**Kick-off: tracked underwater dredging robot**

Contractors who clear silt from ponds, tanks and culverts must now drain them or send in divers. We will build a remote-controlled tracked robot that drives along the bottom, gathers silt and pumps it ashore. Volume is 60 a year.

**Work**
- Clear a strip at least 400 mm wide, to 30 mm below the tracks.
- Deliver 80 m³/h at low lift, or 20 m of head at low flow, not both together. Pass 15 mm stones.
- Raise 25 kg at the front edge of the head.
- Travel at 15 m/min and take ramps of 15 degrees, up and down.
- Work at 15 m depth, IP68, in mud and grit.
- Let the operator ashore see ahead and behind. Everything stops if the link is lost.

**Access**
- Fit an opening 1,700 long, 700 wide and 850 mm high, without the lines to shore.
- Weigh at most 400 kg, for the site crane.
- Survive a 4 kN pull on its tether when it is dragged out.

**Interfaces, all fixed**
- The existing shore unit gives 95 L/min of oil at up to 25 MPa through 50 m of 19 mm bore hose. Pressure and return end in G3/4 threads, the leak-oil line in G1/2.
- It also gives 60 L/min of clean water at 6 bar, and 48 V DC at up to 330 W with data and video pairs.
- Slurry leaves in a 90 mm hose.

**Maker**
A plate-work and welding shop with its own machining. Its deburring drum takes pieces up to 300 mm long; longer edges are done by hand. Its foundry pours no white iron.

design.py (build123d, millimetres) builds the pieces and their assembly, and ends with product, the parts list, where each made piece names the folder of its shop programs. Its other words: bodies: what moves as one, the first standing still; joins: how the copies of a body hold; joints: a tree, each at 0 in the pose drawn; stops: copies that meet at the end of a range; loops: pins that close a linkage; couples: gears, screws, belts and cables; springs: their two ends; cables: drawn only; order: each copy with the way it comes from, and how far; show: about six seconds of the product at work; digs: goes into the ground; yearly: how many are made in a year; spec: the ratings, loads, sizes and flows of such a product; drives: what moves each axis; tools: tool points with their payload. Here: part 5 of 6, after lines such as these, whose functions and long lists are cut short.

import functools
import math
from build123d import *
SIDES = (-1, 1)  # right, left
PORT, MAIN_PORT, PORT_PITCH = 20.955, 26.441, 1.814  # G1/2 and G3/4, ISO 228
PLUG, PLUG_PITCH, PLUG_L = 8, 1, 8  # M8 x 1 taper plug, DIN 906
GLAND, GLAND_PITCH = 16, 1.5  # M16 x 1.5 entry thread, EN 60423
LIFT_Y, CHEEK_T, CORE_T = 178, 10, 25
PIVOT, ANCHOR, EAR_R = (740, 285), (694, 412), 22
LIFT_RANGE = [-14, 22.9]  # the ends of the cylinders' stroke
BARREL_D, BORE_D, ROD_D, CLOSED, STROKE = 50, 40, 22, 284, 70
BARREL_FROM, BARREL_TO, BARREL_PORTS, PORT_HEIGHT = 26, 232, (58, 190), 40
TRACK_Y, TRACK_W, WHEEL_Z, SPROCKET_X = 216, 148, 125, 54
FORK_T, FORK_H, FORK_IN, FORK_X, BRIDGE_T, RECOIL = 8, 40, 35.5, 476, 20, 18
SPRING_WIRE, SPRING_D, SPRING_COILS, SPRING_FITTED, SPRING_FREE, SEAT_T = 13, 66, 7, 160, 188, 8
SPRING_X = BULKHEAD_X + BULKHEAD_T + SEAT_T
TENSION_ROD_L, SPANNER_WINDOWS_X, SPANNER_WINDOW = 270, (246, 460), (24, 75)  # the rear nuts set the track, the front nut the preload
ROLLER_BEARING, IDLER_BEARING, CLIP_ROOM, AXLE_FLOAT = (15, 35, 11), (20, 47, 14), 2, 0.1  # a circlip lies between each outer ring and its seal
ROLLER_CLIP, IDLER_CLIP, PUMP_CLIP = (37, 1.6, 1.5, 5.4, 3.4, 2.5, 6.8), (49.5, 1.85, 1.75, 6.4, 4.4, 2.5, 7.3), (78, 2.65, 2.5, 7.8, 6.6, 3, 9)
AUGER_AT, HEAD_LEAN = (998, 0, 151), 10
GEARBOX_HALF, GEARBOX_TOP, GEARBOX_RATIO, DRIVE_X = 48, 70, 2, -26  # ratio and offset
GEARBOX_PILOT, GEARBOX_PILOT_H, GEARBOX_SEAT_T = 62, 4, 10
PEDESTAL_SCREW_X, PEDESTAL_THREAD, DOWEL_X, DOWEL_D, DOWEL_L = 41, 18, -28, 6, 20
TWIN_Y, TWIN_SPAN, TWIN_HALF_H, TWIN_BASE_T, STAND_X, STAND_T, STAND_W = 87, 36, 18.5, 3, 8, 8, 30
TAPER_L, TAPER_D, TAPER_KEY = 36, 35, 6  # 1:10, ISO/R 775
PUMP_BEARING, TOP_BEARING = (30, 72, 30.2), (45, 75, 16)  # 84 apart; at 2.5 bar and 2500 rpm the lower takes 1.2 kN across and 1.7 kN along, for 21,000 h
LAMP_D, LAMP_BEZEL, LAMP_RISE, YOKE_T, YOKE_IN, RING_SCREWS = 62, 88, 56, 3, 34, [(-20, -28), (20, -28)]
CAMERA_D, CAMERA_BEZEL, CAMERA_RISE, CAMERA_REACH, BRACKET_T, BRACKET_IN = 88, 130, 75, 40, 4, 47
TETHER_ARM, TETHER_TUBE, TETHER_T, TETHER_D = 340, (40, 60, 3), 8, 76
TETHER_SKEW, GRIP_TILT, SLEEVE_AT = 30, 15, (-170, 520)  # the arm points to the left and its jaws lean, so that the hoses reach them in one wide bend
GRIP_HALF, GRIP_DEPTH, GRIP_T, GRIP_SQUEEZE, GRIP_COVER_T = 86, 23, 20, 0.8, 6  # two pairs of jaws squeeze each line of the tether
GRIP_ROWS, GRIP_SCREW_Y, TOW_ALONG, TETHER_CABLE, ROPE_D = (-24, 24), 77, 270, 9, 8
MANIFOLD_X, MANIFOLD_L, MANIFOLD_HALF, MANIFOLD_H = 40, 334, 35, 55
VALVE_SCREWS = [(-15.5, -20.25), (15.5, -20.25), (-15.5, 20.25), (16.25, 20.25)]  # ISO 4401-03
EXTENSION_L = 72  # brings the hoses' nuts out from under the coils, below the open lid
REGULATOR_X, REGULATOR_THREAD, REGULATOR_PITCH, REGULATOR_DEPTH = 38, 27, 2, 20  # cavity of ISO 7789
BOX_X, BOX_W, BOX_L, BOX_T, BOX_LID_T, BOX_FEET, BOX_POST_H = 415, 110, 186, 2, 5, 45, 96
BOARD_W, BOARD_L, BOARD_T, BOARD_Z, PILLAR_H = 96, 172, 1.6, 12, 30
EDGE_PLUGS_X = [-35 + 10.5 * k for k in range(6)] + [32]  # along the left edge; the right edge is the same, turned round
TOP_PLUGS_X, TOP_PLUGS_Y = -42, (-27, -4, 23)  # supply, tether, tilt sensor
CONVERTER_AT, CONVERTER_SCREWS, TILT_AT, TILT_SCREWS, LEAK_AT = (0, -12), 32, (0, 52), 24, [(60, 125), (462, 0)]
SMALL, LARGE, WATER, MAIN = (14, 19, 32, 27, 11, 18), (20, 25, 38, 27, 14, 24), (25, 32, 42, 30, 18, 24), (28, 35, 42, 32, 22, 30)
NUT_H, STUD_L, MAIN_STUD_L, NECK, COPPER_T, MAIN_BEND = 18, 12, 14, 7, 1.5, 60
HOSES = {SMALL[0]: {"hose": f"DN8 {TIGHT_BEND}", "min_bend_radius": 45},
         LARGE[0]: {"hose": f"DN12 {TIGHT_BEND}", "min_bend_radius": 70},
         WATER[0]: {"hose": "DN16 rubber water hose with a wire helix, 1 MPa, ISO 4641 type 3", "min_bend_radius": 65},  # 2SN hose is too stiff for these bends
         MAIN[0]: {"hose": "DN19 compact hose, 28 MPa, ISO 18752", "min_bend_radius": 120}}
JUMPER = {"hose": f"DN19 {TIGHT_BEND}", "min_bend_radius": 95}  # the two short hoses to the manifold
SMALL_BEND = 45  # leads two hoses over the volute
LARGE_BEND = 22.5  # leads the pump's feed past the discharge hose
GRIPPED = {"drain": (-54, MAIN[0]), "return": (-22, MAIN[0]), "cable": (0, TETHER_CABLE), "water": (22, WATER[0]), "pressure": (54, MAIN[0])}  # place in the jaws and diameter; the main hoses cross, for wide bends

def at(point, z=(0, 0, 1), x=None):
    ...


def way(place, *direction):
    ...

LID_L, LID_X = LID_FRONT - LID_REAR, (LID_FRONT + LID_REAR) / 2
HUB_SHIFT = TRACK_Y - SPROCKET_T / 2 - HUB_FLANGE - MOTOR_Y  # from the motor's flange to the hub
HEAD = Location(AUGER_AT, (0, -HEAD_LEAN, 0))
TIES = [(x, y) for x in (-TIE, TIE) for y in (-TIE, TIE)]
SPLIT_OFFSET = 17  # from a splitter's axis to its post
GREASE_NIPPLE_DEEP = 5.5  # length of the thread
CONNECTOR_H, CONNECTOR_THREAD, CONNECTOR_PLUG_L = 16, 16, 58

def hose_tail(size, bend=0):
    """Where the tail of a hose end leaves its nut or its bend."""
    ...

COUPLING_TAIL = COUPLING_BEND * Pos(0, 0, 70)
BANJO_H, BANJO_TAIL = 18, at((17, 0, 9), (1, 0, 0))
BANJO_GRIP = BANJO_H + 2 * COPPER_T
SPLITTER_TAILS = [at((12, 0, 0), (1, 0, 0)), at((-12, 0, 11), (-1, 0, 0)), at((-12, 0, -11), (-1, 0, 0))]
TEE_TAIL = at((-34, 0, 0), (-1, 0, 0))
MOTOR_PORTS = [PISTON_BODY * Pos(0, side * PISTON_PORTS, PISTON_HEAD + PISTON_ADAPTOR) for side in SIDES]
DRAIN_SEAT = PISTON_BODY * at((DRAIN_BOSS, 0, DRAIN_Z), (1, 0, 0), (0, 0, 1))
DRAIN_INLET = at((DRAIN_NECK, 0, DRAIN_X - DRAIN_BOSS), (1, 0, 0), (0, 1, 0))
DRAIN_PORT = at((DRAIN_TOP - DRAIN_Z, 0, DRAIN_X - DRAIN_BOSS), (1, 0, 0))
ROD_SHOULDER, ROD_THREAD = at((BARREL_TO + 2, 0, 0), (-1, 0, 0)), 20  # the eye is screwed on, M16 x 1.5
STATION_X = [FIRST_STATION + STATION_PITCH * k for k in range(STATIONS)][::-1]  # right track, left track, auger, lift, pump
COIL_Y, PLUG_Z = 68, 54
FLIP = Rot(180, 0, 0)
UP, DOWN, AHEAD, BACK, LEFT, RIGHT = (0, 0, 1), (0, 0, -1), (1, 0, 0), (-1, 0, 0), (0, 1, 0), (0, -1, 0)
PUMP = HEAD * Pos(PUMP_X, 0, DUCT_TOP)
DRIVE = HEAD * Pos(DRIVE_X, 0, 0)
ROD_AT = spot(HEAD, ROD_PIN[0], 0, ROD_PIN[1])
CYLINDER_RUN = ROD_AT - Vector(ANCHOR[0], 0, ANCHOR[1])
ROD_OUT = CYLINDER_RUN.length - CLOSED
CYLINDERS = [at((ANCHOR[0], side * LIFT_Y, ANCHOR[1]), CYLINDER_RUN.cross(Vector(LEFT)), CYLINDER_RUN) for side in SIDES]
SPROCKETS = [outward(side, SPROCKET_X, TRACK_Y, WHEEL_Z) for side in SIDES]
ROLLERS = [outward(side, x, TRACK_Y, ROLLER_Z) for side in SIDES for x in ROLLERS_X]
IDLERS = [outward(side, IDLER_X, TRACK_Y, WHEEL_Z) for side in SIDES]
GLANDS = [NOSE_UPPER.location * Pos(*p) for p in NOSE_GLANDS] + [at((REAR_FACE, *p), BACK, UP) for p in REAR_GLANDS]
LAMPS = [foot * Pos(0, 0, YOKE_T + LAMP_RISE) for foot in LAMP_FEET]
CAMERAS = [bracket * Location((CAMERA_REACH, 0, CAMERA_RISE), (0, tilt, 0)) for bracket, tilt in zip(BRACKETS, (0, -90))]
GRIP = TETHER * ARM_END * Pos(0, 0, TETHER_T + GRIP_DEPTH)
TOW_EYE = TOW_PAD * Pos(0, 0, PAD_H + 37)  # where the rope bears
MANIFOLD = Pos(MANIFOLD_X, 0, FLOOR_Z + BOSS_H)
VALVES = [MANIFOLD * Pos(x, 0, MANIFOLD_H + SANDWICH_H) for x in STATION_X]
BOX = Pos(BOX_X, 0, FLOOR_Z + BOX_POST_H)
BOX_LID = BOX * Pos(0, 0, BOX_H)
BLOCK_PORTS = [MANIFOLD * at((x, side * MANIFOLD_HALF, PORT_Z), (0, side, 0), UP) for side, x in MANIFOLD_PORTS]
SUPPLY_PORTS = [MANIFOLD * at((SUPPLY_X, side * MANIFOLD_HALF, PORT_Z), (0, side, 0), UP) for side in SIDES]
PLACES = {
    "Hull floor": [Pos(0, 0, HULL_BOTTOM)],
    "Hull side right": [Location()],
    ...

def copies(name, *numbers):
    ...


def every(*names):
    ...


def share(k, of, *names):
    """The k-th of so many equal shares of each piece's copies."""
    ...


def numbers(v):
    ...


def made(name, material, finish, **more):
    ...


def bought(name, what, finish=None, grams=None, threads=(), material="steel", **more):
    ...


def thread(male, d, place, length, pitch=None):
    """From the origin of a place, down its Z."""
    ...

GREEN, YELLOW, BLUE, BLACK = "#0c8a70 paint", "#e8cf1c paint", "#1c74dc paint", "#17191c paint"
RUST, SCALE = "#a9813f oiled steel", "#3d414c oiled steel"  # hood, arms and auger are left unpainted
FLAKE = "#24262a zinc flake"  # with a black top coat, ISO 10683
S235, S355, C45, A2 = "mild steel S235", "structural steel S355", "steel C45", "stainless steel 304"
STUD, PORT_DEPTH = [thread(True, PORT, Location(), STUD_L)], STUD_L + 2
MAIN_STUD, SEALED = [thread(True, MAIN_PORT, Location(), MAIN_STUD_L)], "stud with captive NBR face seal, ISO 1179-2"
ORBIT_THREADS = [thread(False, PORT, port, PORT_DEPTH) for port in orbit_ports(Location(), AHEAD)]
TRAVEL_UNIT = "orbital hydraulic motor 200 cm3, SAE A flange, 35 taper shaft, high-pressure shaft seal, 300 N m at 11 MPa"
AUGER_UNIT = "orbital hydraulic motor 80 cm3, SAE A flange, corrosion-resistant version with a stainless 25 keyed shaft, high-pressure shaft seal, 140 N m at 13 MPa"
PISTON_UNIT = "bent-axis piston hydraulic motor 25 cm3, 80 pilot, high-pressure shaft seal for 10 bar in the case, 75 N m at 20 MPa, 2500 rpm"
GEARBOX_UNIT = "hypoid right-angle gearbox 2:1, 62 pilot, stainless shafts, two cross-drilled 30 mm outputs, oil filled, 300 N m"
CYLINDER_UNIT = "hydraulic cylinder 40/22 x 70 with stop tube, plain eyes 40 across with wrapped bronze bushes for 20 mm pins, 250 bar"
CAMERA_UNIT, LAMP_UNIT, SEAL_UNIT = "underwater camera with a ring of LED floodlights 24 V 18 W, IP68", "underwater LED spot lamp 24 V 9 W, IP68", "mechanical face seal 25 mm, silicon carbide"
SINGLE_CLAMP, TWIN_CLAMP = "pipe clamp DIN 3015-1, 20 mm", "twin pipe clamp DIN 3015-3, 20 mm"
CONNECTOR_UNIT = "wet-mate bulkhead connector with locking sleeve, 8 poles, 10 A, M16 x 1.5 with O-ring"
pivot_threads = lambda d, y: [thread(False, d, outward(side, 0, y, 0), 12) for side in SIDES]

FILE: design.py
PIECES = {name: entry for piece in [
    *[made(name, S235, GREEN) for name in ("Hull side right", "Hull side left", "Nose plate", "Nose gusset", "Corner plate", "Rear plate", "Lid flange", "Hull socket", "Main socket", "Hull pad", "Camera post", "Floor boss", "Box post",
                                           "Lamp seat", "Lamp shelf", "Clamp base", "Tether arm", "Tether web", "Tether plate", "Tether cover", "Water pipe right", "Water pipe left", "Track guard")],
    *[made(name, S355, GREEN) for name in ("Hull floor", "Hull rail", "Cheek plate", "Cheek core")],
    *[made(name, S355, BLACK) for name in ("Beam side", "Beam top", "Beam end", "Spring bulkhead", "Motor plate", "Guard post", "Fork leg", "Fork bridge")],
    *[made(name, C45, BLACK) for name in ("Sprocket hub", "Roller")], made("Idler", "ductile iron", BLACK),
    *[made(name, S355, RUST) for name in ("Hood shell", "Hood end", "Hood lip", "Auger housing", "Flight right", "Flight left", "Duct top")],
    *[made(name, S355, SCALE) for name in ("Lift arm", "Rod lug", "Auger tube", "Splitter post", "Pedestal post")],
    *[made(name, S235, SCALE) for name in ("Pedestal", "Gearbox seat", "Motor seat", "Clamp stand", "Spray bar")],
    *[made(name, S235, BLACK) for name in ("Cross member", "Duct wall", "Duct floor", "Duct hatch")],
    *[made(name, A2, "stainless steel") for name in ("Lamp ring", "Lamp yoke", "Roller axle", "Idler axle", "Spring seat", "Stub axle", "Nozzle", "Outlet bush")],
    *[made(name, "stainless steel 420", "stainless steel") for name in ("Drive shaft", "Pump shaft")],
    *[made(name, "aluminium 5052-H32", "aluminium") for name in ("Electronics box", "Box lid")],
    *[made(name, "phosphor bronze", "bronze") for name in ("Slide bush", "Arm bush", "Floating bush")],
    made("Pivot bolt", "alloy steel 42CrMo4", FLAKE), made("Bearing spacer", A2, "stainless steel"), made("Tether jaw", "acetal (POM)", "#0b6b58 plastic"),
    made("Pump housing", "cast iron", YELLOW), made("Volute", "ductile iron", YELLOW),
    made("Impeller", "alloy steel 42CrMo4", "blackened steel"),
    made("Lid", S355, "#8a5630 paint"), *[made(name, "rubber NBR", "black rubber") for name in ("Lid gasket", "Cap gasket", "Volute gasket")],
    made("Valve board", "FR4", "green"), made("Camera bracket", A2, "#2c3546 paint"),
    made("Sprocket", "wear steel 450 HB", BLACK), made("Wear plate", "wear steel 450 HB", YELLOW),
    made("Recoil spring", "spring steel", BLACK), made("Bearing cap", S235, "#2b313c paint"), made("Spigot", "aluminium 6061-T6", "aluminium"),

    bought("Track", "rubber track 148 x 64 x 27 with steel cores", "#262b30 rubber", 10500, material="rubber"),
    bought("Travel motor", TRAVEL_UNIT, BLACK, 7200, ORBIT_THREADS), bought("Travel shaft", TRAVEL_UNIT, "steel", 1100, [thread(True, 20, Pos(0, 0, -HUB_SHIFT - TAPER_L), 26, 1.5)]),
    bought("Auger motor", AUGER_UNIT, "#2b8fdc paint", 6900, ORBIT_THREADS), bought("Auger motor shaft", AUGER_UNIT, "stainless steel", 700, material="stainless steel"),
    bought("Piston motor", PISTON_UNIT, "#4b4c5a paint", 6200, [thread(False, 14, DRAIN_SEAT, 12)] + [thread(False, PORT, port, PORT_DEPTH) for port in MOTOR_PORTS]),
    bought("Piston motor shaft", PISTON_UNIT, "steel", 700),
    bought("Drain elbow", f"swivel elbow M14 x 1.5 to G1/2, each {SEALED}", "zinc steel", 150, [thread(True, 14, Location(), 10), thread(True, PORT, DRAIN_INLET * FLIP, STUD_L)]),
    bought("Drain valve", "in-line check valve G1/2 for a case drain, opens at 0.3 bar", "#55525c paint", 330, [thread(False, PORT, port, PORT_DEPTH) for port in (DRAIN_PORT, DRAIN_INLET * FLIP)]),
    bought("Gearbox case", GEARBOX_UNIT, "#c3c9c6 paint", 3600, [thread(False, 8, Pos(DRIVE_X + x, y, GEARBOX_TOP), 18) for x, y in TIES], "aluminium"),
    *[bought(name, GEARBOX_UNIT, "stainless steel", grams, material="stainless steel") for name, grams in (("Gearbox input", 400), ("Gearbox output", 1600))],
    bought("Cylinder barrel", CYLINDER_UNIT, BLUE, 2100, [thread(False, 14, Pos(x, 0, PORT_HEIGHT), 12) for x in BARREL_PORTS]),
    bought("Cylinder rod", CYLINDER_UNIT, "chrome", 800, [thread(True, 16, ROD_SHOULDER, ROD_THREAD, 1.5)]), bought("Rod eye", CYLINDER_UNIT, BLUE, 300, [thread(False, 16, ROD_SHOULDER, ROD_THREAD + 3, 1.5)]),
    bought("Manifold", "bar manifold ISO 4401-03, five stations, G1/2 work ports, G3/4 supply ports, M27 x 2 cavity, with relief valve", "zinc steel", 8000,
           [thread(False, PORT, MANIFOLD.inverse() * port, PORT_DEPTH) for port in BLOCK_PORTS] + [thread(False, MAIN_PORT, MANIFOLD.inverse() * port, MAIN_STUD_L + 2) for port in SUPPLY_PORTS]
           + [thread(False, 5, Pos(x + u, v, MANIFOLD_H), 10) for x in STATION_X for u, v in VALVE_SCREWS]
           + [thread(False, REGULATOR_THREAD, Pos(REGULATOR_X, 0, MANIFOLD_H), REGULATOR_DEPTH + 2, REGULATOR_PITCH)]),
    *[bought(name, f"4/3 pressure-compensated proportional solenoid valve ISO 4401-03, {spool}, 24 V 30 W coils", "#3a4654 paint", 1950)
      for name, spool in (("Reversing valve", "closed centre, 18 L/min"), ("Lift valve", "float centre, 2 L/min"))],
    bought("Pump valve", "4/2 proportional solenoid valve ISO 4401-03, motor spool, 80 L/min, 24 V 30 W coil", "#3a4654 paint", 1450),
    *[bought(name, "pressure-reducing sandwich valve ISO 4401-03, set to 14 MPa", "zinc steel", 1100) for name in ("Travel pressure valve", "Auger pressure valve")],
    bought("Holding valve", "double counterbalance sandwich valve ISO 4401-03 with two port reliefs to tank, set to 21 MPa (rod side) and 15 MPa (piston side) and locked", "zinc steel", 1650),
    bought("Pump pressure valve", "pilot-operated pressure-reducing sandwich valve ISO 4401-03, 80 L/min, set to 20 MPa", "zinc steel", 1200),
    bought("Flow regulator", "pressure-compensated flow regulator cartridge M27 x 2, set to 66 L/min and locked", "zinc steel", 250, [thread(True, REGULATOR_THREAD, Location(), REGULATOR_DEPTH, REGULATOR_PITCH)]),
    bought("Converter", "potted DC-DC converter 48 V to 24 V 20 A, fused", "aluminium", 300, material="aluminium"),
    bought("Tilt sensor", "two-axis inclinometer 24 V 0.5 W, RS-485", "black plastic", 60, material="ABS"), bought("Leak probe", "leak probe for oil and water, float with a reed contact, 5 V", "black plastic", 15, material="ABS"),
    bought("Camera", CAMERA_UNIT, "stainless steel", 1100, pivot_threads(6, BRACKET_IN), "stainless steel"), bought("Camera glass", CAMERA_UNIT, "clear", 100, material="glass"),
    bought("Lamp", LAMP_UNIT, "stainless steel", 600, pivot_threads(5, YOKE_IN), "stainless steel"), bought("Lamp glass", LAMP_UNIT, "clear", 35, material="glass"),
    bought("Small hose end", f"crimp hose end DN8, G1/2 swivel {SEALED}", "zinc steel", 120, STUD), bought("Small hose elbow", f"crimp hose elbow DN8, G1/2 swivel {SEALED}", "zinc steel", 145, STUD),
    bought("Large hose end", f"crimp hose end DN12, G1/2 swivel {SEALED}", "zinc steel", 150, STUD), bought("Large hose elbow", f"crimp hose elbow DN12, G1/2 swivel {SEALED}", "zinc steel", 190, STUD),
    bought("Small hose bend", f"crimp hose end DN8, {SMALL_BEND} degrees, G1/2 swivel {SEALED}", "zinc steel", 135, STUD),
    bought("Large hose bend", f"crimp hose end DN12, {LARGE_BEND} degrees, G1/2 swivel {SEALED}", "zinc steel", 165, STUD),
    *[bought(name, f"stainless crimp hose {what}", "stainless steel", grams, threads, "stainless steel") for name, what, grams, threads in (
        ("Water hose end", "end DN16, cutting ring for 20 mm pipe", 220, ()), ("Water hose elbow", "elbow DN16, cutting ring for 20 mm pipe", 280, ()), ("Water feed end", f"end DN16, G1/2 swivel {SEALED}", 220, STUD))],
    bought("Quick coupling", f"flat-face quick coupling ISO 16028 DN19, 100 L/min, on an angle adaptor, G3/4 {SEALED}", "zinc steel", 950, MAIN_STUD),
    bought("Main hose bend", f"crimp hose end DN19, {MAIN_BEND} degrees, G3/4 swivel {SEALED}", "zinc steel", 340, MAIN_STUD),
    bought("Drain hose end", f"crimp hose end DN19, 90 degrees, G1/2 swivel {SEALED}", "zinc steel", 310, STUD),
    bought("Port extension", f"long adaptor G1/2 female, G1/2 {SEALED}", "zinc steel", 285, STUD + [thread(False, PORT, Pos(0, 0, EXTENSION_L), PORT_DEPTH)]),
    bought("Main extension", f"long adaptor G3/4 female, G3/4 {SEALED}", "zinc steel", 365, MAIN_STUD + [thread(False, MAIN_PORT, Pos(0, 0, EXTENSION_L), MAIN_STUD_L + 2)]),
    bought("Relief valve", f"stainless housing relief valve, opens outward at 0.5 bar, 20 bore, G3/4 {SEALED}", "stainless steel", 190, MAIN_STUD, "stainless steel"),
    bought("Tether socket", CONNECTOR_UNIT, "brass", 55, [thread(True, GLAND, Location(), CONNECTOR_THREAD, GLAND_PITCH)], "brass"), bought("Tether plug", CONNECTOR_UNIT, "black rubber", 30, material="rubber"),
    bought("Bilge plug", "screw plug DIN908 G1/2, steel, hexagon socket 10", "zinc steel", 46, [thread(True, PORT, Location(), 14)]),
    *[bought(name, f"flat sealing ring DIN 7603 {size}", "copper", 2, material="copper") for name, size in (("Bilge ring", "21 x 26 x 1.5, copper, for G 1/2"), ("Banjo ring", "14 x 20 x 1.5, copper, for M14"))],
    bought("Oil plug", "taper screw plug DIN906 M8x1, steel, hexagon socket 4", "zinc steel", 2.5, [thread(True, PLUG, Location(), PLUG_L, PLUG_PITCH)]),
    bought("Grease nipple", "grease nipple M6, DIN 71412 A, straight", "zinc steel", 3.1, [thread(True, 6, Location(), GREASE_NIPPLE_DEEP)], "zinc steel"),
    bought("Jaw coupling", "stainless jaw coupling size 28, 25 keyed bores, 160 N m, takes 0.25 mm and 1 degree of misalignment", "stainless steel", 1500, material="stainless steel"),
    bought("Banjo", "banjo hose end DN8 for an M14 bolt", "#cdbf96 plating", 90), bought("Banjo bolt", "banjo bolt M14 x 1.5", "#dcc88c plating", 45, [thread(True, 14, Pos(0, 0, -BANJO_GRIP), 10)]),
    bought("Hose splitter", "crimp Y connector DN8 with an M8 stud", "zinc steel", 260, [thread(True, 8, at((0, SPLIT_OFFSET + STAND_T + 12, 0), LEFT), STAND_T + 12)]),
    bought("Pipe tee", "cutting-ring tee for 20 mm pipe, G1/2 branch", GREEN, 260, [thread(False, PORT, TEE_TAIL, PORT_DEPTH)]),
    bought("Pipe clamp half", SINGLE_CLAMP + ", half", "#0c8a70 plastic", 25, material="PP"), bought("Pipe clamp cover", SINGLE_CLAMP + ", cover plate", GREEN, 38),
    bought("Twin clamp half", TWIN_CLAMP + ", half", "#0b6b58 plastic", 20, material="PP"), bought("Twin clamp cover", TWIN_CLAMP + ", cover plate", "zinc steel", 44),
    bought("Twin clamp base", TWIN_CLAMP + ", base plate", "zinc steel", 47),
    bought("Cable gland", "brass cable gland M16 x 1.5, cable 5 to 9 mm, IP68", "nickel-plated", 26, [thread(True, GLAND, Location(), 6, GLAND_PITCH)], "brass"),
    bought("Eye bolt", "eye bolt DIN580 M10, 230 kg, steel C15E, zinc-plated", "zinc steel", 93, [thread(True, 10, Location(), 17)]),
    bought("Swivel eye", "swivel eye bolt M10, 300 kg in any direction, zinc-plated", "zinc steel", 95, [thread(True, 10, Location(), 17)]),
    bought("Tow eye", "stainless swivel eye bolt M12, 500 kg in any direction", "stainless steel", 170, [thread(True, 12, Location(), 17)], "stainless steel"),
    *[bought(f"{where} bearing {part}", what) for part in ("inner", "outer") for where, what in (("Roller", "BEARING 6202"), ("Idler", "BEARING 6204"))],
    *[bought(f"{where} bearing {part}", what, metal, grams, material=metal) for where, what, metal, rings in (
        ("Auger", "stainless self-aligning ball bearing S1206, 440C, packed with grease, 30 x 62 x 16", "stainless steel", (60, 140)),
        ("Pump", "double-row angular contact ball bearing 3306-2RS, 30 x 72 x 30.2", "steel", (160, 370)), ("Top", "ball bearing 6009-2RS C3, 45 x 75 x 16", "steel", (85, 160))) for part, grams in zip(("inner", "outer"), rings)],
    *[bought(f"{where} seal{part}", f"cassette mud seal {size} x 10, NBR lips on a hard stainless sleeve, 3 bar", finish, grams, material=material)
      for where, size in (("Roller", "15 x 35"), ("Idler", "20 x 47"), ("Auger", "30 x 47")) for part, finish, grams, material in (("", "black rubber", 14, "rubber"), (" sleeve", "stainless steel", 25, "stainless steel"))],
    bought("Barrier seal", "rotary shaft seal 25 x 52 x 7, type AS, fkm", "black rubber", 16, material="rubber"),
    bought("Face seal seat", SEAL_UNIT, "black", 25, material="ceramic"), bought("Face seal head", SEAL_UNIT, "stainless steel", 70, material="stainless steel"),
    bought("Spigot seal", "ORING 72x2", "black rubber"), bought("Motor seal", "ORING 80x2", "black rubber"),
    *[bought(f"{where} circlip", f"bore circlip DIN 472 {bearing[1]} x {clip[2]}, groove {clip[0]} x {clip[1]}", "blackened spring steel", grams, material="spring steel")
      for where, bearing, clip, grams in (("Roller", ROLLER_BEARING, ROLLER_CLIP, 3.3), ("Idler", IDLER_BEARING, IDLER_CLIP, 6.5), ("Pump", TOP_BEARING, PUMP_CLIP, 22))],
    *[bought(name, f"feather key {size}, hardened stainless steel 420", "stainless steel", grams, material="stainless steel 420") for name, size, grams in (("Drive key", "8 x 7 x 28", 10), ("Impeller key", "6 x 6 x 28", 7))],
    bought("Hub nut", "prevailing torque nut M20 x 1.5", "zinc steel", 65, [thread(False, 20, Pos(0, 0, 18), 18, 1.5)]), bought("Hub washer", "thick washer 20.5 x 44 x 4", "zinc steel", 37),
    bought("Box pillar", "hexagon standoff M3 x 30, male and female", "brass", 6, [thread(True, 3, Location(), 6), thread(False, 3, Pos(0, 0, PILLAR_H), 8)], "brass"),
    # Steel screws are class 8.8 or better, stainless ones A4-80. Those without a lock nut are set with medium threadlocker
    *[bought(name, what, FLAKE) for name, what in (
        ("Lid screw", "ISO4017 M8x20"), ("Guard screw", "ISO7380 M8x16"), ("Sprocket screw", "ISO4762 M10x25"), ("Motor screw", "ISO4762 M12x30"), ("Frame screw", "ISO4017 M12x20"),
        ("Hull screw", "ISO4017 M12x25"), ("Cap screw", "ISO7380 M6x16"), ("Pedestal screw", "ISO4762 M8x30"), ("Tether screw", "ISO4017 M8x60"),
        ("Manifold screw", "ISO4762 M6x65"), ("Stack screw", "ISO4762 M5x90"), ("Pin nut", "ISO7040 M16"), ("Pin washer", "ISO7089 M16"))],
    *[bought(name, what, "stainless steel") for name, what in (
        ("Roller screw", "ISO4017 M8x20"), ("Idler screw", "ISO4017 M10x30"), ("Tie screw", "ISO4762 M8x120"), ("Pedestal dowel", f"ISO2338 {DOWEL_D}x{DOWEL_L}"), ("Socket nut", "ISO4035 M16x1.5"),
        ("Cross screw", "ISO4762 M10x45"), ("Pump screw", "ISO4762 M8x25"), ("Piston motor screw", "ISO4017 M8x30"), ("Twin clamp screw", "ISO4017 M8x55"), ("Pipe clamp screw", "ISO4017 M6x50"),
        ("Bracket screw", "ISO4017 M12x20"), ("Camera screw", "ISO4762 M6x12"), ("Lamp screw", "ISO4762 M5x10"), ("Boss screw", "ISO7380 M6x10"), ("Ring screw", "ISO7380 M5x8"),
        ("Box screw", "ISO4762 M3x10"), ("Unit screw", "ISO4762 M4x8"), ("Spigot screw", "ISO4026 M8x12"), ("Tension rod", f"ROD M16x{TENSION_ROD_L}"), ("Rod nut", "ISO4032 M16"), ("Rod jam nut", "ISO4035 M16"),
        ("Spring nut", "ISO7040 M16"), ("Foot screw", "ISO4762 M8x30"), ("Hatch screw", "ISO4017 M6x10"),
        ("Impeller nut", "ISO7040 M16"), ("Impeller washer", "ISO7089 M16"), ("Lock nut", "ISO7040 M8"), ("Board standoff", "STANDOFF M3x12"))],
] for name, entry in piece.items()}

HAND = ("right", "left")
BODIES, JOINTS, JOINS, STOPS, COUPLES, LOOPS, SPRINGS, DRIVES = {"hull": ["Hull floor-1"]}, [], [], [], [], [], [], []


def joint(name, on, moves, where, axis, kind="hinge", **more):
    BODIES[name] = moves
    JOINTS.append({"name": name, "type": kind, "on": on, "moves": name, "at": numbers(where), "axis": numbers(axis), **more})


def join(how, first, *others):
    JOINS.extend([first, other, how] for other in others)


HOOD_WELDS = [("Hood shell-1", every("Hood end", "Hood lip", "Lift arm", "Rod lug", "Duct top", "Duct floor", "Pedestal post", "Clamp stand")), ("Duct top-1", every("Duct wall", "Splitter post")),
              ("Duct floor-1", every("Duct wall")), ("Pedestal-1", every("Motor seat", "Gearbox seat")), ("Hood end-1", ["Auger housing-1"]), ("Hood end-2", ["Auger housing-2"]), ("Spray bar-1", every("Nozzle"))]
HULL_WELDS = [("Hull floor-1", every("Hull side right", "Hull side left", "Rear plate", "Nose plate", "Floor boss", "Box post", "Hull rail") + copies("Hull socket")[8:] + ["Tether arm-1", "Hull pad-2"]),
              ("Nose plate-1", every("Hull side right", "Hull side left", "Nose gusset", "Corner plate", "Lid flange", "Cheek plate", "Cheek core") + copies("Hull socket")[:7]),
              ("Rear plate-1", every("Hull side right", "Hull side left", "Lid flange", "Tether arm", "Tether web", "Lamp shelf", "Main socket", "Camera post") + ["Hull socket-8"]),
              *[(f"Hull side {hand}-1", ["Lid flange-1"] + share(k, 2, "Nose gusset", "Corner plate", "Lamp seat", "Clamp base")) for k, hand in enumerate(HAND)],
              ("Cheek core-2", ["Hull pad-1"]), ("Tether arm-1", every("Tether plate", "Tether web")), ("Lamp ring-1", ["Lamp yoke-1"]), ("Lamp ring-2", ["Lamp yoke-2"])]
for first, others in HULL_WELDS + HOOD_WELDS:  # MAG fillets; TIG on the stainless pieces
    join("weld", first, *others)

joint("lift", "hull", every("Hood shell", "Hood end", "Hood lip", "Lift arm", "Arm bush", "Floating bush", "Rod lug", "Duct top", "Duct wall", "Duct floor", "Duct hatch", "Hatch screw",
                            "Pedestal", "Pedestal post", "Pedestal dowel", "Pedestal screw", "Gearbox seat", "Motor seat", "Tie screw", "Gearbox case", "Auger motor", "Volute gasket", "Foot screw", "Outlet bush", "Barrier seal",
                            "Auger housing", "Auger seal", "Auger bearing outer", "Cap gasket", "Bearing cap", "Cap screw", "Clamp stand", "Twin clamp base", "Twin clamp half", "Twin clamp cover", "Twin clamp screw", "Spray bar", "Nozzle",
                            "Water hose elbow", "Splitter post", "Hose splitter", "Wear plate", "Volute", "Pump housing", "Pump screw", "Pump bearing outer", "Top bearing outer", "Bearing spacer", "Pump circlip", "Face seal seat", "Spigot",
                            "Spigot seal", "Spigot screw", "Motor seal", "Piston motor", "Piston motor screw", "Drain elbow", "Drain valve")
      + share(2, 3, "Pivot bolt", "Pin washer", "Pin nut", "Grease nipple", "Motor screw") + every("Lock nut") + copies("Small hose end", 15, 16) + copies("Large hose elbow", 2, 3, 4)
      + copies("Oil plug", 9, 10),
      (PIVOT[0], 0, PIVOT[1]), RIGHT, range=LIFT_RANGE)
joint("auger", "lift", every("Gearbox output", "Auger tube", "Flight right", "Flight left", "Cross screw", "Stub axle", "Auger bearing inner", "Auger seal sleeve"), AUGER_AT, LEFT)
joint("auger motor", "lift", every("Gearbox input", "Drive shaft", "Drive key", "Jaw coupling", "Auger motor shaft"), DRIVE.position, way(HEAD, *UP))
joint("impeller", "lift", every("Pump shaft", "Pump bearing inner", "Top bearing inner", "Face seal head", "Impeller", "Impeller key", "Impeller washer", "Impeller nut", "Piston motor shaft"),
      PUMP.position, way(HEAD, *UP))
COUPLES.append({"follows": "auger motor", "drive": "auger", "ratio": GEARBOX_RATIO, "between": ["Gearbox input-1", "Gearbox output-1"], "unit": True})
# At 21 MPa two cylinders pull 18.4 kN each, on a lever of 87 to 127 mm. The holding valve's port reliefs keep both pull and push to that force.
DRIVES += [{"joint": "lift", "by": ["Cylinder barrel-1", "Cylinder rod-1"], "rated": 2900, "peak": 3100, "speed": 8, "brake": True},  # a counterbalance valve is the brake
           {"joint": "auger", "by": ["Auger motor-1", "Auger motor shaft-1"], "rated": 250, "peak": 285, "speed": 600},
           {"joint": "impeller", "by": ["Piston motor-1", "Piston motor shaft-1"], "rated": 70, "peak": 75, "speed": 15000}]
join("press", "Pump housing-1", *every("Face seal seat", "Barrier seal"))  # the seat grips by its rubber cup
join("press", "Volute-1", "Outlet bush-1")
join("press", "Pump shaft-1", *every("Pump bearing inner", "Top bearing inner", "Face seal head"))  # the head grips by its rubber bellows
join("snap", "Pump housing-1", "Pump circlip-1")
join("press", "Electronics box-1", *every("Board standoff"))
join("crimp", "Spray bar-1", *every("Water hose elbow"))  # cutting rings
join("clamp", "Spray bar-1", *copies("Twin clamp half", 1, 3))

for k, (side, hand) in enumerate(zip(SIDES, HAND)):
    n, mine = k + 1, functools.partial(share, k, 2)
    joint(f"{hand} sprocket", "hull", mine("Sprocket", "Sprocket hub", "Sprocket screw", "Travel shaft", "Hub washer", "Hub nut"), SPROCKETS[k].position, LEFT)
    joint(f"{hand} recoil", "hull", mine("Fork leg", "Fork bridge", "Tension rod", "Rod nut", "Spring nut", "Rod jam nut", "Idler axle", "Idler bearing inner", "Idler seal sleeve", "Slide bush", "Idler screw")
          + [f"Spring seat-{2 * n}"], IDLERS[k].position, AHEAD, "slide", range=[-RECOIL, 0])
    joint(f"{hand} idler", f"{hand} recoil", mine("Idler", "Idler bearing outer", "Idler circlip", "Idler seal") + copies("Oil plug", 6 + n), IDLERS[k].position, LEFT)
    joint(f"{hand} cylinder", "hull", mine("Cylinder barrel", "Banjo", "Banjo bolt") + share(k, 4, "Banjo ring") + share(k + 2, 4, "Banjo ring"), CYLINDERS[k].position, RIGHT, range=[-11, 21])
    joint(f"{hand} rod", f"{hand} cylinder", mine("Cylinder rod", "Rod eye"), CYLINDERS[k].position, CYLINDER_RUN.normalized(), "slide", range=[-ROD_OUT, STROKE - ROD_OUT])
    LOOPS.append({"between": [f"{hand} rod", "lift"], "at": numbers(ROD_AT + Vector(0, side * LIFT_Y, 0)), "axis": list(LEFT)})
    STOPS += [{"joint": f"{hand} recoil", "at": 0, "between": [f"Rod nut-{n}", f"Spring bulkhead-{n}"]}, {"joint": f"{hand} recoil", "at": -RECOIL, "between": [f"Slide bush-{2 * n - 1}", f"Beam side-{2 * n}"]}]
    SPRINGS.append({"copy": f"Recoil spring-{n}", "from": ["hull", [SPRING_X, side * TRACK_Y, WHEEL_Z]], "to": [f"{hand} recoil", [SPRING_X + SPRING_FITTED, side * TRACK_Y, WHEEL_Z]]})
    COUPLES.append({"follows": f"{hand} idler", "drive": f"{hand} sprocket", "between": [f"Idler-{n}", f"Sprocket-{n}"], "belt": f"Track-{n}"})
    DRIVES.append({"joint": f"{hand} sprocket", "by": [f"Travel motor-{n}", f"Travel shaft-{n}"], "rated": 300, "peak": 380, "speed": 160})
    for r in range(3 * k, 3 * n):
        joint(f"roller {r + 1}", "hull", share(r, 6, "Roller", "Roller bearing outer", "Roller circlip", "Roller seal") + copies("Oil plug", r + 1), ROLLERS[r].position, LEFT)
        COUPLES.append({"follows": f"roller {r + 1}", "drive": f"{hand} sprocket", "between": [f"Roller-{r + 1}", f"Sprocket-{n}"], "belt": f"Track-{n}"})
        join("press", f"Roller-{r + 1}", *share(r, 6, "Roller bearing outer", "Roller seal"))
        join("snap", f"Roller-{r + 1}", *share(r, 6, "Roller circlip"))
        join("press", f"Roller axle-{r + 1}", *share(r, 6, "Roller bearing inner", "Roller seal sleeve"))  # a push fit on the still axle
    for beam_side, fittings in zip(mine("Beam side"), ("Motor plate", "Guard post")):
        join("weld", beam_side, *mine("Beam top", "Beam end", "Spring bulkhead", fittings))
    join("weld", f"Fork bridge-{n}", *mine("Fork leg"))
    join("weld", f"Cheek core-{n}", *mine("Cheek plate"))
    join("weld", f"Auger tube-{n}", *every(f"Flight {hand}"))
    join("weld", *every(f"Flight {hand}"))
    join("press", f"Idler-{n}", *mine("Idler bearing outer", "Idler seal"))
    join("snap", f"Idler-{n}", *mine("Idler circlip"))
    join("press", f"Idler axle-{n}", *mine("Idler bearing inner", "Idler seal sleeve"))  # a push fit on the still axle
    join("press", f"Lift arm-{n}", *every(("Arm bush", "Floating bush")[k]))
    join("press", f"Auger housing-{n}", *mine("Auger seal"))
    join("press", f"Stub axle-{n}", *mine("Auger bearing inner", "Auger seal sleeve"))
    join("press", f"Pedestal post-{n}", f"Pedestal dowel-{n}")  # m6 in a reamed hole
    join("crimp", f"Water pipe {hand}-1", "Pipe tee-1", f"Water hose end-{n}")  # cutting rings
    join("clamp", f"Water pipe {hand}-1", f"Pipe clamp half-{2 * n - 1}")


def place_of(copy):
    name, number = copy.rsplit("-", 1)
    return PLACES[name][int(number) - 1]


def put(what, side=None, travel=60):
    return [{"put": [what] if isinstance(what, str) else what, **({"from": numbers(Vector(side).normalized()), "travel": travel} if side else {})}]


def each(names, travel=40, side=UP):
    """One by one, each along an axis of its own."""
    return [step for copy in names for step in put(copy, way(place_of(copy), *side), travel)]


def via(copy, *moves):
    """The moves lead from its place outward."""
    return [{"put": [copy], "path": [numbers(Vector(move)) for move in moves]}]


PAST_ARM = (-40, 0, 0), (0, 200, 0)  # from the left, between the rear plate and the tether arm


def through_hatch(names, x=LID_X, rise=0):
    """Down through the open lid at x, then across and along the hull, so high above its port."""
    places = [(copy, place_of(copy).position, way(place_of(copy), *UP) * PORT_DEPTH) for copy in names]
    return [step for copy, seat, out in places for step in via(copy, out, *[(0, 0, rise)] * bool(rise), (x - (seat + out).X, 0, 0), (0, -(seat + out).Y, 0), (0, 0, 250))]


def group(name, *steps):
    return [{"group": name, "steps": [step for some in steps for step in some]}]


def bearings(where, k, of, travel=60):
    return [step for pair in zip(*(share(k, of, f"{where} bearing {part}") for part in ("inner", "outer"))) for step in put(list(pair), way(place_of(pair[0]), *UP), travel)]


def seals(where, k, of, travel=40):
    return [step for pair in zip(share(k, of, f"{where} seal"), share(k, of, f"{where} seal sleeve")) for step in put(list(pair), way(place_of(pair[0]), *UP), travel)]


HEAD_UP, HEAD_AHEAD = way(HEAD, *UP), way(HEAD, *AHEAD)
ORDER = group(
    "hull", put("Hull floor-1"), each(every("Floor boss", "Box post") + copies("Hull socket")[8:]), each(every("Hull rail"), side=DOWN), put("Rear plate-1", BACK), each(every("Main socket") + ["Hull socket-8"]),
    put("Hull side right-1", RIGHT), put("Hull side left-1", LEFT), put("Lid flange-1", UP), put("Nose plate-1", AHEAD),
    *[via(gusset, (-130, 0, 0), (0, -side * 90, 0), (0, 0, 220)) for gusset, side in zip(every("Nose gusset"), SIDES)], each(["Corner plate-1"]), each(["Corner plate-2"], side=DOWN), each(copies("Hull socket")[:7]),
    *[put(cheek, AHEAD, 90) for k in range(2) for cheek in share(k, 2, "Cheek core", "Cheek plate")], each(every("Hull pad", "Camera post")), each(every("Lamp shelf"), side=AHEAD),
    each(every("Lamp seat", "Clamp base")), put("Tether arm-1", BACK, 170), put("Tether web-1", BACK, 170), each(every("Tether plate")))

for k, (side, hand) in enumerate(zip(SIDES, HAND)):
    n, mine, out = k + 1, functools.partial(share, k, 2), Vector(0, side, 0)
    for r in range(3 * k, 3 * n):
        ORDER += group(f"roller {r + 1}", put(f"Roller-{r + 1}"), each([f"Roller axle-{r + 1}"], 100), bearings("Roller", r, 6), each(share(r, 6, "Roller circlip")),
                       seals("Roller", r, 6), each(copies("Oil plug", r + 1)))
    ORDER += group(f"{hand} idler", put(f"Idler-{n}"), each(mine("Idler axle"), 90), bearings("Idler", k, 2), each(mine("Idler circlip")), seals("Idler", k, 2), each(copies("Oil plug", 6 + n)))
    ORDER += group(f"{hand} fork", put(f"Fork bridge-{n}"), *[put(leg, AHEAD) for leg in mine("Fork leg")], each(mine("Tension rod"), side=DOWN),
                   each([f"Rod jam nut-{2 * n}", f"Spring nut-{n}"], TENSION_ROD_L, DOWN), put(f"Spring seat-{2 * n}", BACK, 230), put(f"Recoil spring-{n}", BACK, 230),
                   put(f"Spring seat-{2 * n - 1}", BACK, 80), put(f"@{hand} idler", AHEAD, 140), each(mine("Slide bush", "Idler screw")))
    ORDER += group(f"{hand} track", put(f"Beam top-{n}"), put(f"Spring bulkhead-{n}", DOWN), put(f"Beam side-{2 * n - 1}", -out), put(f"Beam side-{2 * n}", out),
                   put(f"Beam end-{n}", BACK), put(f"Motor plate-{n}", -out), each(mine("Guard post")),
                   put(f"@{hand} fork", AHEAD, 420), *[via(nut, (-travel, 0, 0), (0, 0, -110)) for nut, travel in ((f"Rod nut-{n}", 45), (f"Rod jam nut-{2 * n - 1}", 30))],
                   *[put(f"@roller {r + 1}", DOWN, 70) for r in range(3 * k, 3 * n)], each(mine("Roller screw")), put(mine("Travel motor", "Travel shaft"), -out, 120),
                   *[via(copy, -out * 34, (0, 0, -90)) for copy in share(k, 3, "Motor screw")],
                   each(mine("Sprocket hub", "Sprocket", "Hub washer", "Hub nut", "Sprocket screw"), 70), each(copies("Small hose elbow", 7 + 2 * n, 8 + 2 * n), 20),
                   [{"put": [f"Track-{n}"], "in_place": "wound"}])  # the endless track is levered on while the rod nut holds the idler back
    ORDER += group(f"{hand} auger", put(f"Auger tube-{n}"), each(every(f"Flight {hand}"), 240))
    ORDER += group(f"{hand} stub axle", put(f"Stub axle-{n}"), put(mine("Auger bearing inner", "Auger bearing outer"), -out, 80))  # pressed on the bench, with the axle's head on the anvil

ORDER += group("auger", put(every("Gearbox case", "Gearbox input", "Gearbox output")), put("@right auger", RIGHT, 70), put("@left auger", LEFT, 70), each(copies("Cross screw", 1, 3), 60))
ORDER += group("drive shaft", put("Drive shaft-1"), each(every("Drive key"), 20, AHEAD), each(every("Jaw coupling")))
ORDER += group("pump shaft", put("Pump shaft-1"), put(every("Pump bearing inner", "Pump bearing outer"), -HEAD_UP, 145), put("Bearing spacer-1", HEAD_UP, 90), bearings("Top", 0, 1))
ORDER += group("volute", put("Volute-1"), each(every("Outlet bush", "Spigot screw"), 30))
ORDER += group("spigot", put("Spigot-1"), each(["Spigot seal-1"], 22, DOWN))
ORDER += group("pump", put("Pump housing-1"), each(every("Barrier seal"), 140), put("@pump shaft", HEAD_UP, 240), each(every("Pump circlip"), 90),
               put(every("Face seal seat", "Face seal head"), -HEAD_UP, 90), each(copies("Oil plug", 10, 9), 30),
               each(["Impeller key-1"], 20, AHEAD), put("@volute", -HEAD_UP, 90), each(every("Pump screw"), 30), each(["Impeller-1"], 70, DOWN), each(every("Impeller washer", "Impeller nut")),
               each(every("Motor seal"), 10), put(every("Piston motor", "Piston motor shaft"), HEAD_UP), each(every("Piston motor screw"), 32), each(every("Drain elbow")), each(every("Drain valve"), 20, AHEAD), put("@spigot", HEAD_UP, 40))
ORDER += group("pedestal", put("Pedestal-1"), put("Gearbox seat-1", -HEAD_UP), put("Motor seat-1", HEAD_UP))
ORDER += group("spray bar", put("Spray bar-1"), each(every("Nozzle", "Water hose elbow")))
ORDER += group(
    "head", put("Hood shell-1"), put("Duct top-1", -HEAD_AHEAD), put("Duct wall-1", -HEAD_AHEAD), put("Duct floor-1", -HEAD_AHEAD),
    *[put(copy, HEAD_UP) for copy in every("Pedestal post", "Lift arm", "Rod lug", "Hood lip", "Clamp stand", "Splitter post")], put("Hood end-1", RIGHT), put("Hood end-2", LEFT), each(every("Auger housing")),
    each(every("Pedestal dowel"), 15), put("@pedestal", HEAD_UP, 160), each(every("Pedestal screw")),
    each(every("Arm bush", "Floating bush"), 25, DOWN), seals("Auger", 0, 1, 20), via("@auger", -HEAD_UP * (GEARBOX_PILOT_H + 1), HEAD_AHEAD * 240), put("@right stub axle", RIGHT, 80), put("@left stub axle", LEFT, 80),
    each(every("Tie screw"), 130), each(copies("Cross screw", 2, 4), 60), each(every("Cap gasket", "Bearing cap", "Cap screw")), put("@drive shaft", HEAD_UP, 160), put(every("Auger motor", "Auger motor shaft"), HEAD_UP),
    *[via(copy, HEAD_UP * 34, (0, side * 30, 0)) for copy, side in zip(copies("Motor screw", 5, 6), SIDES)],
    each(every("Wear plate", "Volute gasket"), 300), put("@pump", HEAD_UP, 300), each(every("Foot screw", "Duct hatch", "Hatch screw"), 35),
    *[via(copy, way(place_of(copy), *side) * travel, HEAD_UP * 250) for copy, side, travel in (
        ("Hose splitter-2", RIGHT, 20), *[(copy, UP, PORT_DEPTH) for copy in copies("Small hose end", 15, 16)], ("Hose splitter-1", RIGHT, 20))],
    each(every("Lock nut"), 20), each(copies("Large hose elbow", 3, 4, 2), 150))
ORDER += group("valve block", put("Manifold-1"), each(every("Port extension", "Main extension", "Flow regulator"), 25),
               each(every("Travel pressure valve", "Auger pressure valve", "Holding valve", "Pump pressure valve", "Reversing valve", "Lift valve", "Pump valve")), each(every("Stack screw"), 100))
ORDER += group("box", put("Electronics box-1"), each(every("Board standoff"), 20, DOWN))
ORDER += group("water pipes", put("Pipe tee-1"), put("Water pipe right-1", RIGHT), put("Water pipe left-1", LEFT), each(every("Water feed end")))
for k, hand in enumerate(HAND):
    ORDER += group(f"lamp stand {k + 1}", put(f"Lamp ring-{k + 1}"), each([f"Lamp yoke-{k + 1}"]))
ORDER += [step for some in (
    put("@hull"), via("Relief valve-1", *PAST_ARM), each(every("Cable gland", "Bilge ring", "Bilge plug"), 25), put(every("Tether socket", "Tether plug"), BACK, 25), through_hatch(every("Socket nut")),
    each(every("Eye bolt", "Swivel eye", "Tow eye", "Camera bracket", "Bracket screw"), 25), each(["Leak probe-1", "Boss screw-3"], 220),
    via("Leak probe-2", (0, 0, 20), (-40, 0, 0), (0, 0, 220)), each(["Boss screw-4"], 220),
    # both ends of every inner hose are made up in the hull, through the open lid
    through_hatch(["Large hose elbow-5", *copies("Small hose end", 9, 10, 11, 12), "Large hose elbow-6", *copies("Large hose end", 4, 5), *copies("Small hose elbow", 2, 1, 4, 3)]),
    put("@valve block", UP, 220), each(every("Manifold screw"), 200), through_hatch(copies("Small hose end")[:8], BOX_X, 85),
    *[via(copy, (0, side * PORT_DEPTH, 0), (0, 0, 250)) for copy, side in zip(copies("Large hose end", 1, 2), SIDES)],
    *[via(copy, (0, side * (MAIN_STUD_L + 1), 0), (0, 0, 50), (125, 0, 0), (0, -side * 90, 0), (0, 0, 250)) for copy, side in zip(copies("Main hose bend", 1, 2), SIDES)],
    *[via(copy, (MAIN_STUD_L + 0.5, 0, 0), (4, side * 8, 0), (0, 0, 250)) for copy, side in zip(copies("Main hose bend", 3, 4), SIDES)],
    put("@box", UP, 220), each(copies("Boss screw", 1, 2), 180), each(every("Valve board", "Box pillar", "Box lid", "Box screw", "Converter", "Tilt sensor", "Unit screw"), 180),
    each(every("Lid gasket", "Lid"), 20), put(every("Lid screw"), UP, 25),
    each(copies("Small hose end", 13, 14) + every("Small hose bend", "Large hose bend") + ["Large hose end-3", "Large hose elbow-1"], PORT_DEPTH), via("Drain hose end-1", *PAST_ARM),
    *[put(member, DOWN) for member in every("Cross member")], each(every("Hull screw")), each(copies("Small hose elbow", 5, 6, 7, 8), 250),
    put("@right track", RIGHT, 300), put("@left track", LEFT, 300), each(every("Frame screw"), 30), put("@head", AHEAD, 300),
    *[put(share(k, 2, "Cylinder barrel", "Cylinder rod", "Rod eye"), way(CYLINDERS[k], *UP), 70) for k in range(2)],
    each(copies("Pivot bolt", 1, 2, 3, 4), 80), each(copies("Pin washer", 1, 2, 3, 4), 30), each(copies("Pin nut", 1, 2, 3, 4), 34), each(copies("Grease nipple", 1, 2, 3, 4), 10),
    *[via(copy, way(place_of(copy), *UP) * travel, HEAD_UP * rise, HEAD_AHEAD * 250)
      for name, travel, rise in (("Pivot bolt", 70.3, 10.5), ("Pin washer", 26, 14), ("Pin nut", 23, 14), ("Grease nipple", 7, 14)) for copy in share(2, 3, name)],
    each(every("Twin clamp base")), each(copies("Twin clamp half", 2, 4), side=DOWN), put("@spray bar", HEAD_UP), each(copies("Twin clamp half", 1, 3) + every("Twin clamp cover", "Twin clamp screw"), 50),
    each(copies("Pipe clamp half", 2, 4), side=DOWN), put("@water pipes", BACK, 560), each(copies("Pipe clamp half", 1, 3) + every("Pipe clamp cover", "Pipe clamp screw", "Water hose end"), 60),
    put("@lamp stand 1", UP), put("@lamp stand 2", UP), each(every("Ring screw"), 20),
    *[put(share(k, 2, can_name, f"{can_name} glass"), way(cans[k], *AHEAD), 70) for can_name, cans in (("Lamp", LAMPS), ("Camera", CAMERAS)) for k in range(2)], each(every("Lamp screw", "Camera screw"), 20),
    each(every("Quick coupling"), MAIN_STUD_L + 2), each(share(0, 2, "Banjo ring") + every("Banjo") + share(1, 2, "Banjo ring") + every("Banjo bolt")),
    *[put(jaw, way(GRIP, *UP)) for jaw in every("Tether jaw")], each(every("Tether cover", "Tether screw"), 65), each(every("Track guard", "Guard screw"), 30)) for step in some]

BODY_OF = {copy: body for body, members in BODIES.items() for copy in members}
TAILS = {"Small hose end": (SMALL, hose_tail(SMALL)), "Small hose elbow": (SMALL, hose_tail(SMALL, 90)), "Large hose end": (LARGE, hose_tail(LARGE)),
         "Large hose elbow": (LARGE, hose_tail(LARGE, 90)), "Water hose end": (WATER, hose_tail(WATER)), "Water feed end": (WATER, hose_tail(WATER)),
         "Water hose elbow": (WATER, hose_tail(WATER, 90)), "Quick coupling": (MAIN, COUPLING_TAIL), "Main hose bend": (MAIN, hose_tail(MAIN, MAIN_BEND)), "Drain hose end": (MAIN, hose_tail(MAIN, 90)),
         "Small hose bend": (SMALL, hose_tail(SMALL, SMALL_BEND)), "Large hose bend": (LARGE, hose_tail(LARGE, LARGE_BEND)), "Banjo": (SMALL, BANJO_TAIL), "Hose splitter": (SMALL, *SPLITTER_TAILS)}
SLEEVE = at((*SLEEVE_AT, TETHER_D / 2), RIGHT, AHEAD)  # where the lines enter the tether's sleeve


def mouth(copy, tail=0):
    """Where a hose leaves its ferrule: the body, and a place whose Z points along the hose."""
    size, *tails = TAILS[copy.rsplit("-", 1)[0]]
    return BODY_OF.get(copy, "hull"), place_of(copy) * tails[tail] * Pos(0, 0, NECK + size[2] - 4)


def lead(place, point, direction):
    return "hull", place * at(point, direction)


def gland(n):
    return [GLANDS[n - 1] * Pos(0, 0, z) for z in (-7, 22)]


sleeve = lambda x, y: lead(SLEEVE, (x, y, -4), UP)
gripped = lambda name: [GRIP * at((GRIPPED[name][0], side * (GRIP_ROWS[1] + GRIP_T / 2), 0), LEFT) for side in SIDES]
edge_plug = lambda side, k: lead(BOX, (side * EDGE_PLUGS_X[k], side * BOARD_L / 2, BOARD_Z + BOARD_T + 4), (0, side, 0))
top_plug = lambda k: lead(BOX, (TOP_PLUGS_X, TOP_PLUGS_Y[k], BOARD_Z + BOARD_T + 1), UP)
coil = lambda k, side: lead(VALVES[k], (0, side * (COIL_Y + 26), PLUG_Z), (0, side, 0))
converter = lambda y: lead(BOX_LID * Pos(*CONVERTER_AT), (7 - CONVERTER_SCREWS, y, 22), BACK)


def line(d, start, end, *stops, with_start=None, hose=None):
    """A hose or lead. Of the points between its ends, the first with_start move with its start, or else the first half."""
    first = len(stops) / 2 if with_start is None else with_start
    directed = lambda place, turn=1: [numbers(place.position), numbers(way(place, 0, 0, turn))]
    middle = [[start[0] if k < first else end[0], *(directed(stop) if isinstance(stop, Location) else [list(stop)])] for k, stop in enumerate(stops)]
    return {"d": d, "finish": "#1d1f23 rubber", **(hose or HOSES.get(d, {})), "through": [[start[0], *directed(start[1])], *middle, [end[0], *directed(end[1], -1)]]}


# Oil: up to 95 L/min at 25 MPa from a pressure-compensated power unit ashore, through DN19 hoses (ISO 18752, 28 MPa) and couplings to the manifold.
# The auger takes 17 L/min and each track 6 at 14 MPa, the lift 2. A flow regulator holds the pump motor to 66 L/min (2500 rpm), and a reducing valve to 20 MPa (75 N m) in a jam.
# When the head is caught or struck, port reliefs between the counterbalance valves and the cylinders open at 21 MPa (rod side) and 15 MPa (piston side).
# At full flow each line loses 1.6 MPa in 50 m, the couplings 0.6, regulator and reducer 2 and the spool 4.2: 15 MPa are left, or 56 N m, where the impeller takes 38 in water and 49 in silt.
# The pump motor's 3.5 L/min of leakage leave in DN12 through the hull and in DN19 to shore: with cold oil at 20 m its case sees 3.2 bar, against 10 for its seal. Water: 60 L/min at 6 bar to the tee.
# Every hose is long enough to keep above the least bend radius of its type, through the lift's whole range.
# The tether's lines are lashed to an 8 mm HMPE rope (50 kN), which is the shortest of them and takes the pull to the tow eye; the jaws keep what is left off the couplings and the plug
# 48 V, 8 A: from the shore supply, in the tether cable and its connector, to the converter. The stop button ashore cuts it and the power unit, and all valves centre.
# 24 V, 20 A: from the converter to the valve board, behind its 10 A fuse; each outgoing lead has a fuse of its own. 5 V, 0.1 A: the board's regulator, for its controller and the leak probes.
# Each of nine coils (1.3 A; five at most at once) has a MOSFET, whose pulse width sets the speed, and a lead of its own: two each for the right track, left track, auger and lift, one for the pump.
# Each lamp (0.4 A) has a MOSFET too. Both cameras (0.75 A each) are always on; their video pairs pass through the board to the tether.
# The tilt sensor shares the tether's RS-485 pair
CABLES = [
    line(TETHER_D, lead(SLEEVE, (0, 0, 0), DOWN), lead(SLEEVE, (0, 0, -120), UP)),  # tether sleeve
    line(MAIN[0], mouth("Quick coupling-1"), sleeve(15, 15), (-194, -44, 549), (-259, 19, 581), (-303, 100, 571), (-322, 179, 518), (-314, 228, 432), *gripped("pressure"), (-247, 218, 173), (-204, 250, 94), (-167, 324, 51), (-154, 421, 47)),  # pressure
    line(MAIN[0], mouth("Quick coupling-2"), sleeve(-15, -15), (-174, 76, 522), (-233, 98, 528), (-286, 126, 506), (-323, 149, 461), (-337, 169, 399), *gripped("return"), (-279, 187, 116), (-242, 275, 32), (-206, 395, 15)),  # return
    line(WATER[0], mouth("Water feed end-1"), sleeve(-16, 13), (-147, 11, 550), (-226, 46, 557), (-288, 104, 543), (-322, 164, 494), (-325, 203, 420), *gripped("water"), (-268, 191, 164), (-238, 233, 79), (-205, 324, 37), (-187, 425, 43)),  # water
    line(MAIN[0], mouth("Drain hose end-1"), sleeve(15, -15), (-71, 77, 380), (-102, 33, 429), (-155, 20, 478), (-217, 36, 506), (-279, 72, 503), (-327, 111, 467), (-350, 138, 406), *gripped("drain"), (-287, 141, 159), (-229, 204, 74), (-188, 293, 30), (-165, 409, 19)),  # case drain
    line(ROPE_D, sleeve(0, 31), lead(TOW_EYE, (70, -ROPE_D, 80), (-1, 0, -1)), (-158, 310, 92), TOW_EYE * at((70, 0, 80), (-1, 0, -1)), (-186, 160, 171), (-192, 132, 203), TOW_EYE * at((0, 0, 0), RIGHT), (-246, 163, 203), (-226, 183, 172)),  # tow rope, spliced through its eye
    line(WATER[0], mouth("Water hose end-1"), mouth("Water hose elbow-1"), (719, -254, 480), (805, -256, 541), (873, -259, 553), (938, -258, 523), with_start=0),  # right water hose
    line(WATER[0], mouth("Water hose end-2"), mouth("Water hose elbow-2"), (724, 256, 481), (827, 250, 554), (937, 246, 535), with_start=0),  # left water hose
    line(LARGE[0], mouth("Large hose bend-1"), mouth("Large hose elbow-3"), (672, -127, 467), (687, -215, 511), (670, -248, 599), (629, -211, 664), (589, -145, 671), (573, -76, 631), with_start=2),
    line(LARGE[0], mouth("Large hose end-3"), mouth("Large hose elbow-4"), (692, 102, 477), (771, 104, 487), (833, 82, 528), (845, 43, 592), (804, 15, 645), (743, 11, 662), with_start=0),
    line(LARGE[0], mouth("Large hose elbow-2"), mouth("Large hose elbow-1"), (648, -148, 732), (607, -216, 723), (548, -237, 687), (497, -206, 642), (479, -151, 612), (512, -14, 527), with_start=5),
    line(SMALL[0], mouth("Small hose end-13"), mouth("Small hose end-15"), (652, -121, 237), (708, -88, 261), (774, -36, 321)),  # auger
    line(SMALL[0], mouth("Small hose bend-1"), mouth("Small hose end-16"), (694, -96, 281), (742, -62, 315), (774, -7, 351)),  # auger
    line(SMALL[0], mouth("Small hose bend-2"), mouth("Hose splitter-1", 2), (664, 106, 274), (699, 129, 304), (741, 125, 357)),  # lift, rod side
    line(SMALL[0], mouth("Small hose end-14"), mouth("Hose splitter-2", 2), (649, 133, 237), (705, 124, 253), (760, 99, 289)),  # lift, piston side
    line(SMALL[0], mouth("Banjo-2"), mouth("Hose splitter-1"), (1007, -156, 345), (1025, -96, 336), (996, -53, 352), (896, -42, 401), with_start=3),
    line(SMALL[0], mouth("Banjo-1"), mouth("Hose splitter-2"), (867, -155, 393), (909, -113, 368), (902, -53, 339)),  # right piston side
    line(SMALL[0], mouth("Banjo-4"), mouth("Hose splitter-1", 1), (804, 220, 424), (745, 207, 436), (722, 150, 426), with_start=3),
    line(SMALL[0], mouth("Banjo-3"), mouth("Hose splitter-2", 1), (704, 97, 436), (687, 86, 384), (721, 93, 334), with_start=3),  # left piston side
    line(SMALL[0], mouth("Small hose elbow-5"), mouth("Small hose elbow-9"), (228, -86, 208)),  # right track
    line(SMALL[0], mouth("Small hose elbow-6"), mouth("Small hose elbow-10"), (292, -45, 213), (197, -65, 210)),  # right track
    line(SMALL[0], mouth("Small hose elbow-7"), mouth("Small hose elbow-11"), (221, 86, 208)),  # left track
    line(SMALL[0], mouth("Small hose elbow-8"), mouth("Small hose elbow-12"), (296, 50, 212), (208, 69, 211)),  # left track
    line(MAIN[0], mouth("Main hose bend-3"), mouth("Main hose bend-1"), (145, -174, 407), (210, -198, 383), hose=JUMPER),  # pressure
    line(MAIN[0], mouth("Main hose bend-4"), mouth("Main hose bend-2"), (143, 175, 403), (210, 199, 379), hose=JUMPER),  # return
    line(LARGE[0], mouth("Large hose end-1"), mouth("Large hose elbow-5"), (99, -188, 309), (186, -241, 304), (307, -247, 337), (415, -211, 389)),  # pump feed
    line(LARGE[0], mouth("Large hose end-2"), mouth("Large hose elbow-6"), (97, 192, 316), (192, 245, 304), (316, 248, 323), (433, 221, 390)),  # pump return
    line(SMALL[0], mouth("Small hose end-1"), mouth("Small hose elbow-2"), (251, -220, 308), (318, -251, 301), (393, -236, 320)),  # right track
    line(SMALL[0], mouth("Small hose end-2"), mouth("Small hose elbow-1"), (285, -221, 316), (332, -246, 323), (375, -224, 330)),  # right track
    line(SMALL[0], mouth("Small hose end-3"), mouth("Small hose elbow-4"), (250, 222, 302), (318, 251, 292), (390, 238, 316)),  # left track
    line(SMALL[0], mouth("Small hose end-4"), mouth("Small hose elbow-3"), (289, 221, 304), (336, 244, 310), (377, 222, 326)),  # left track
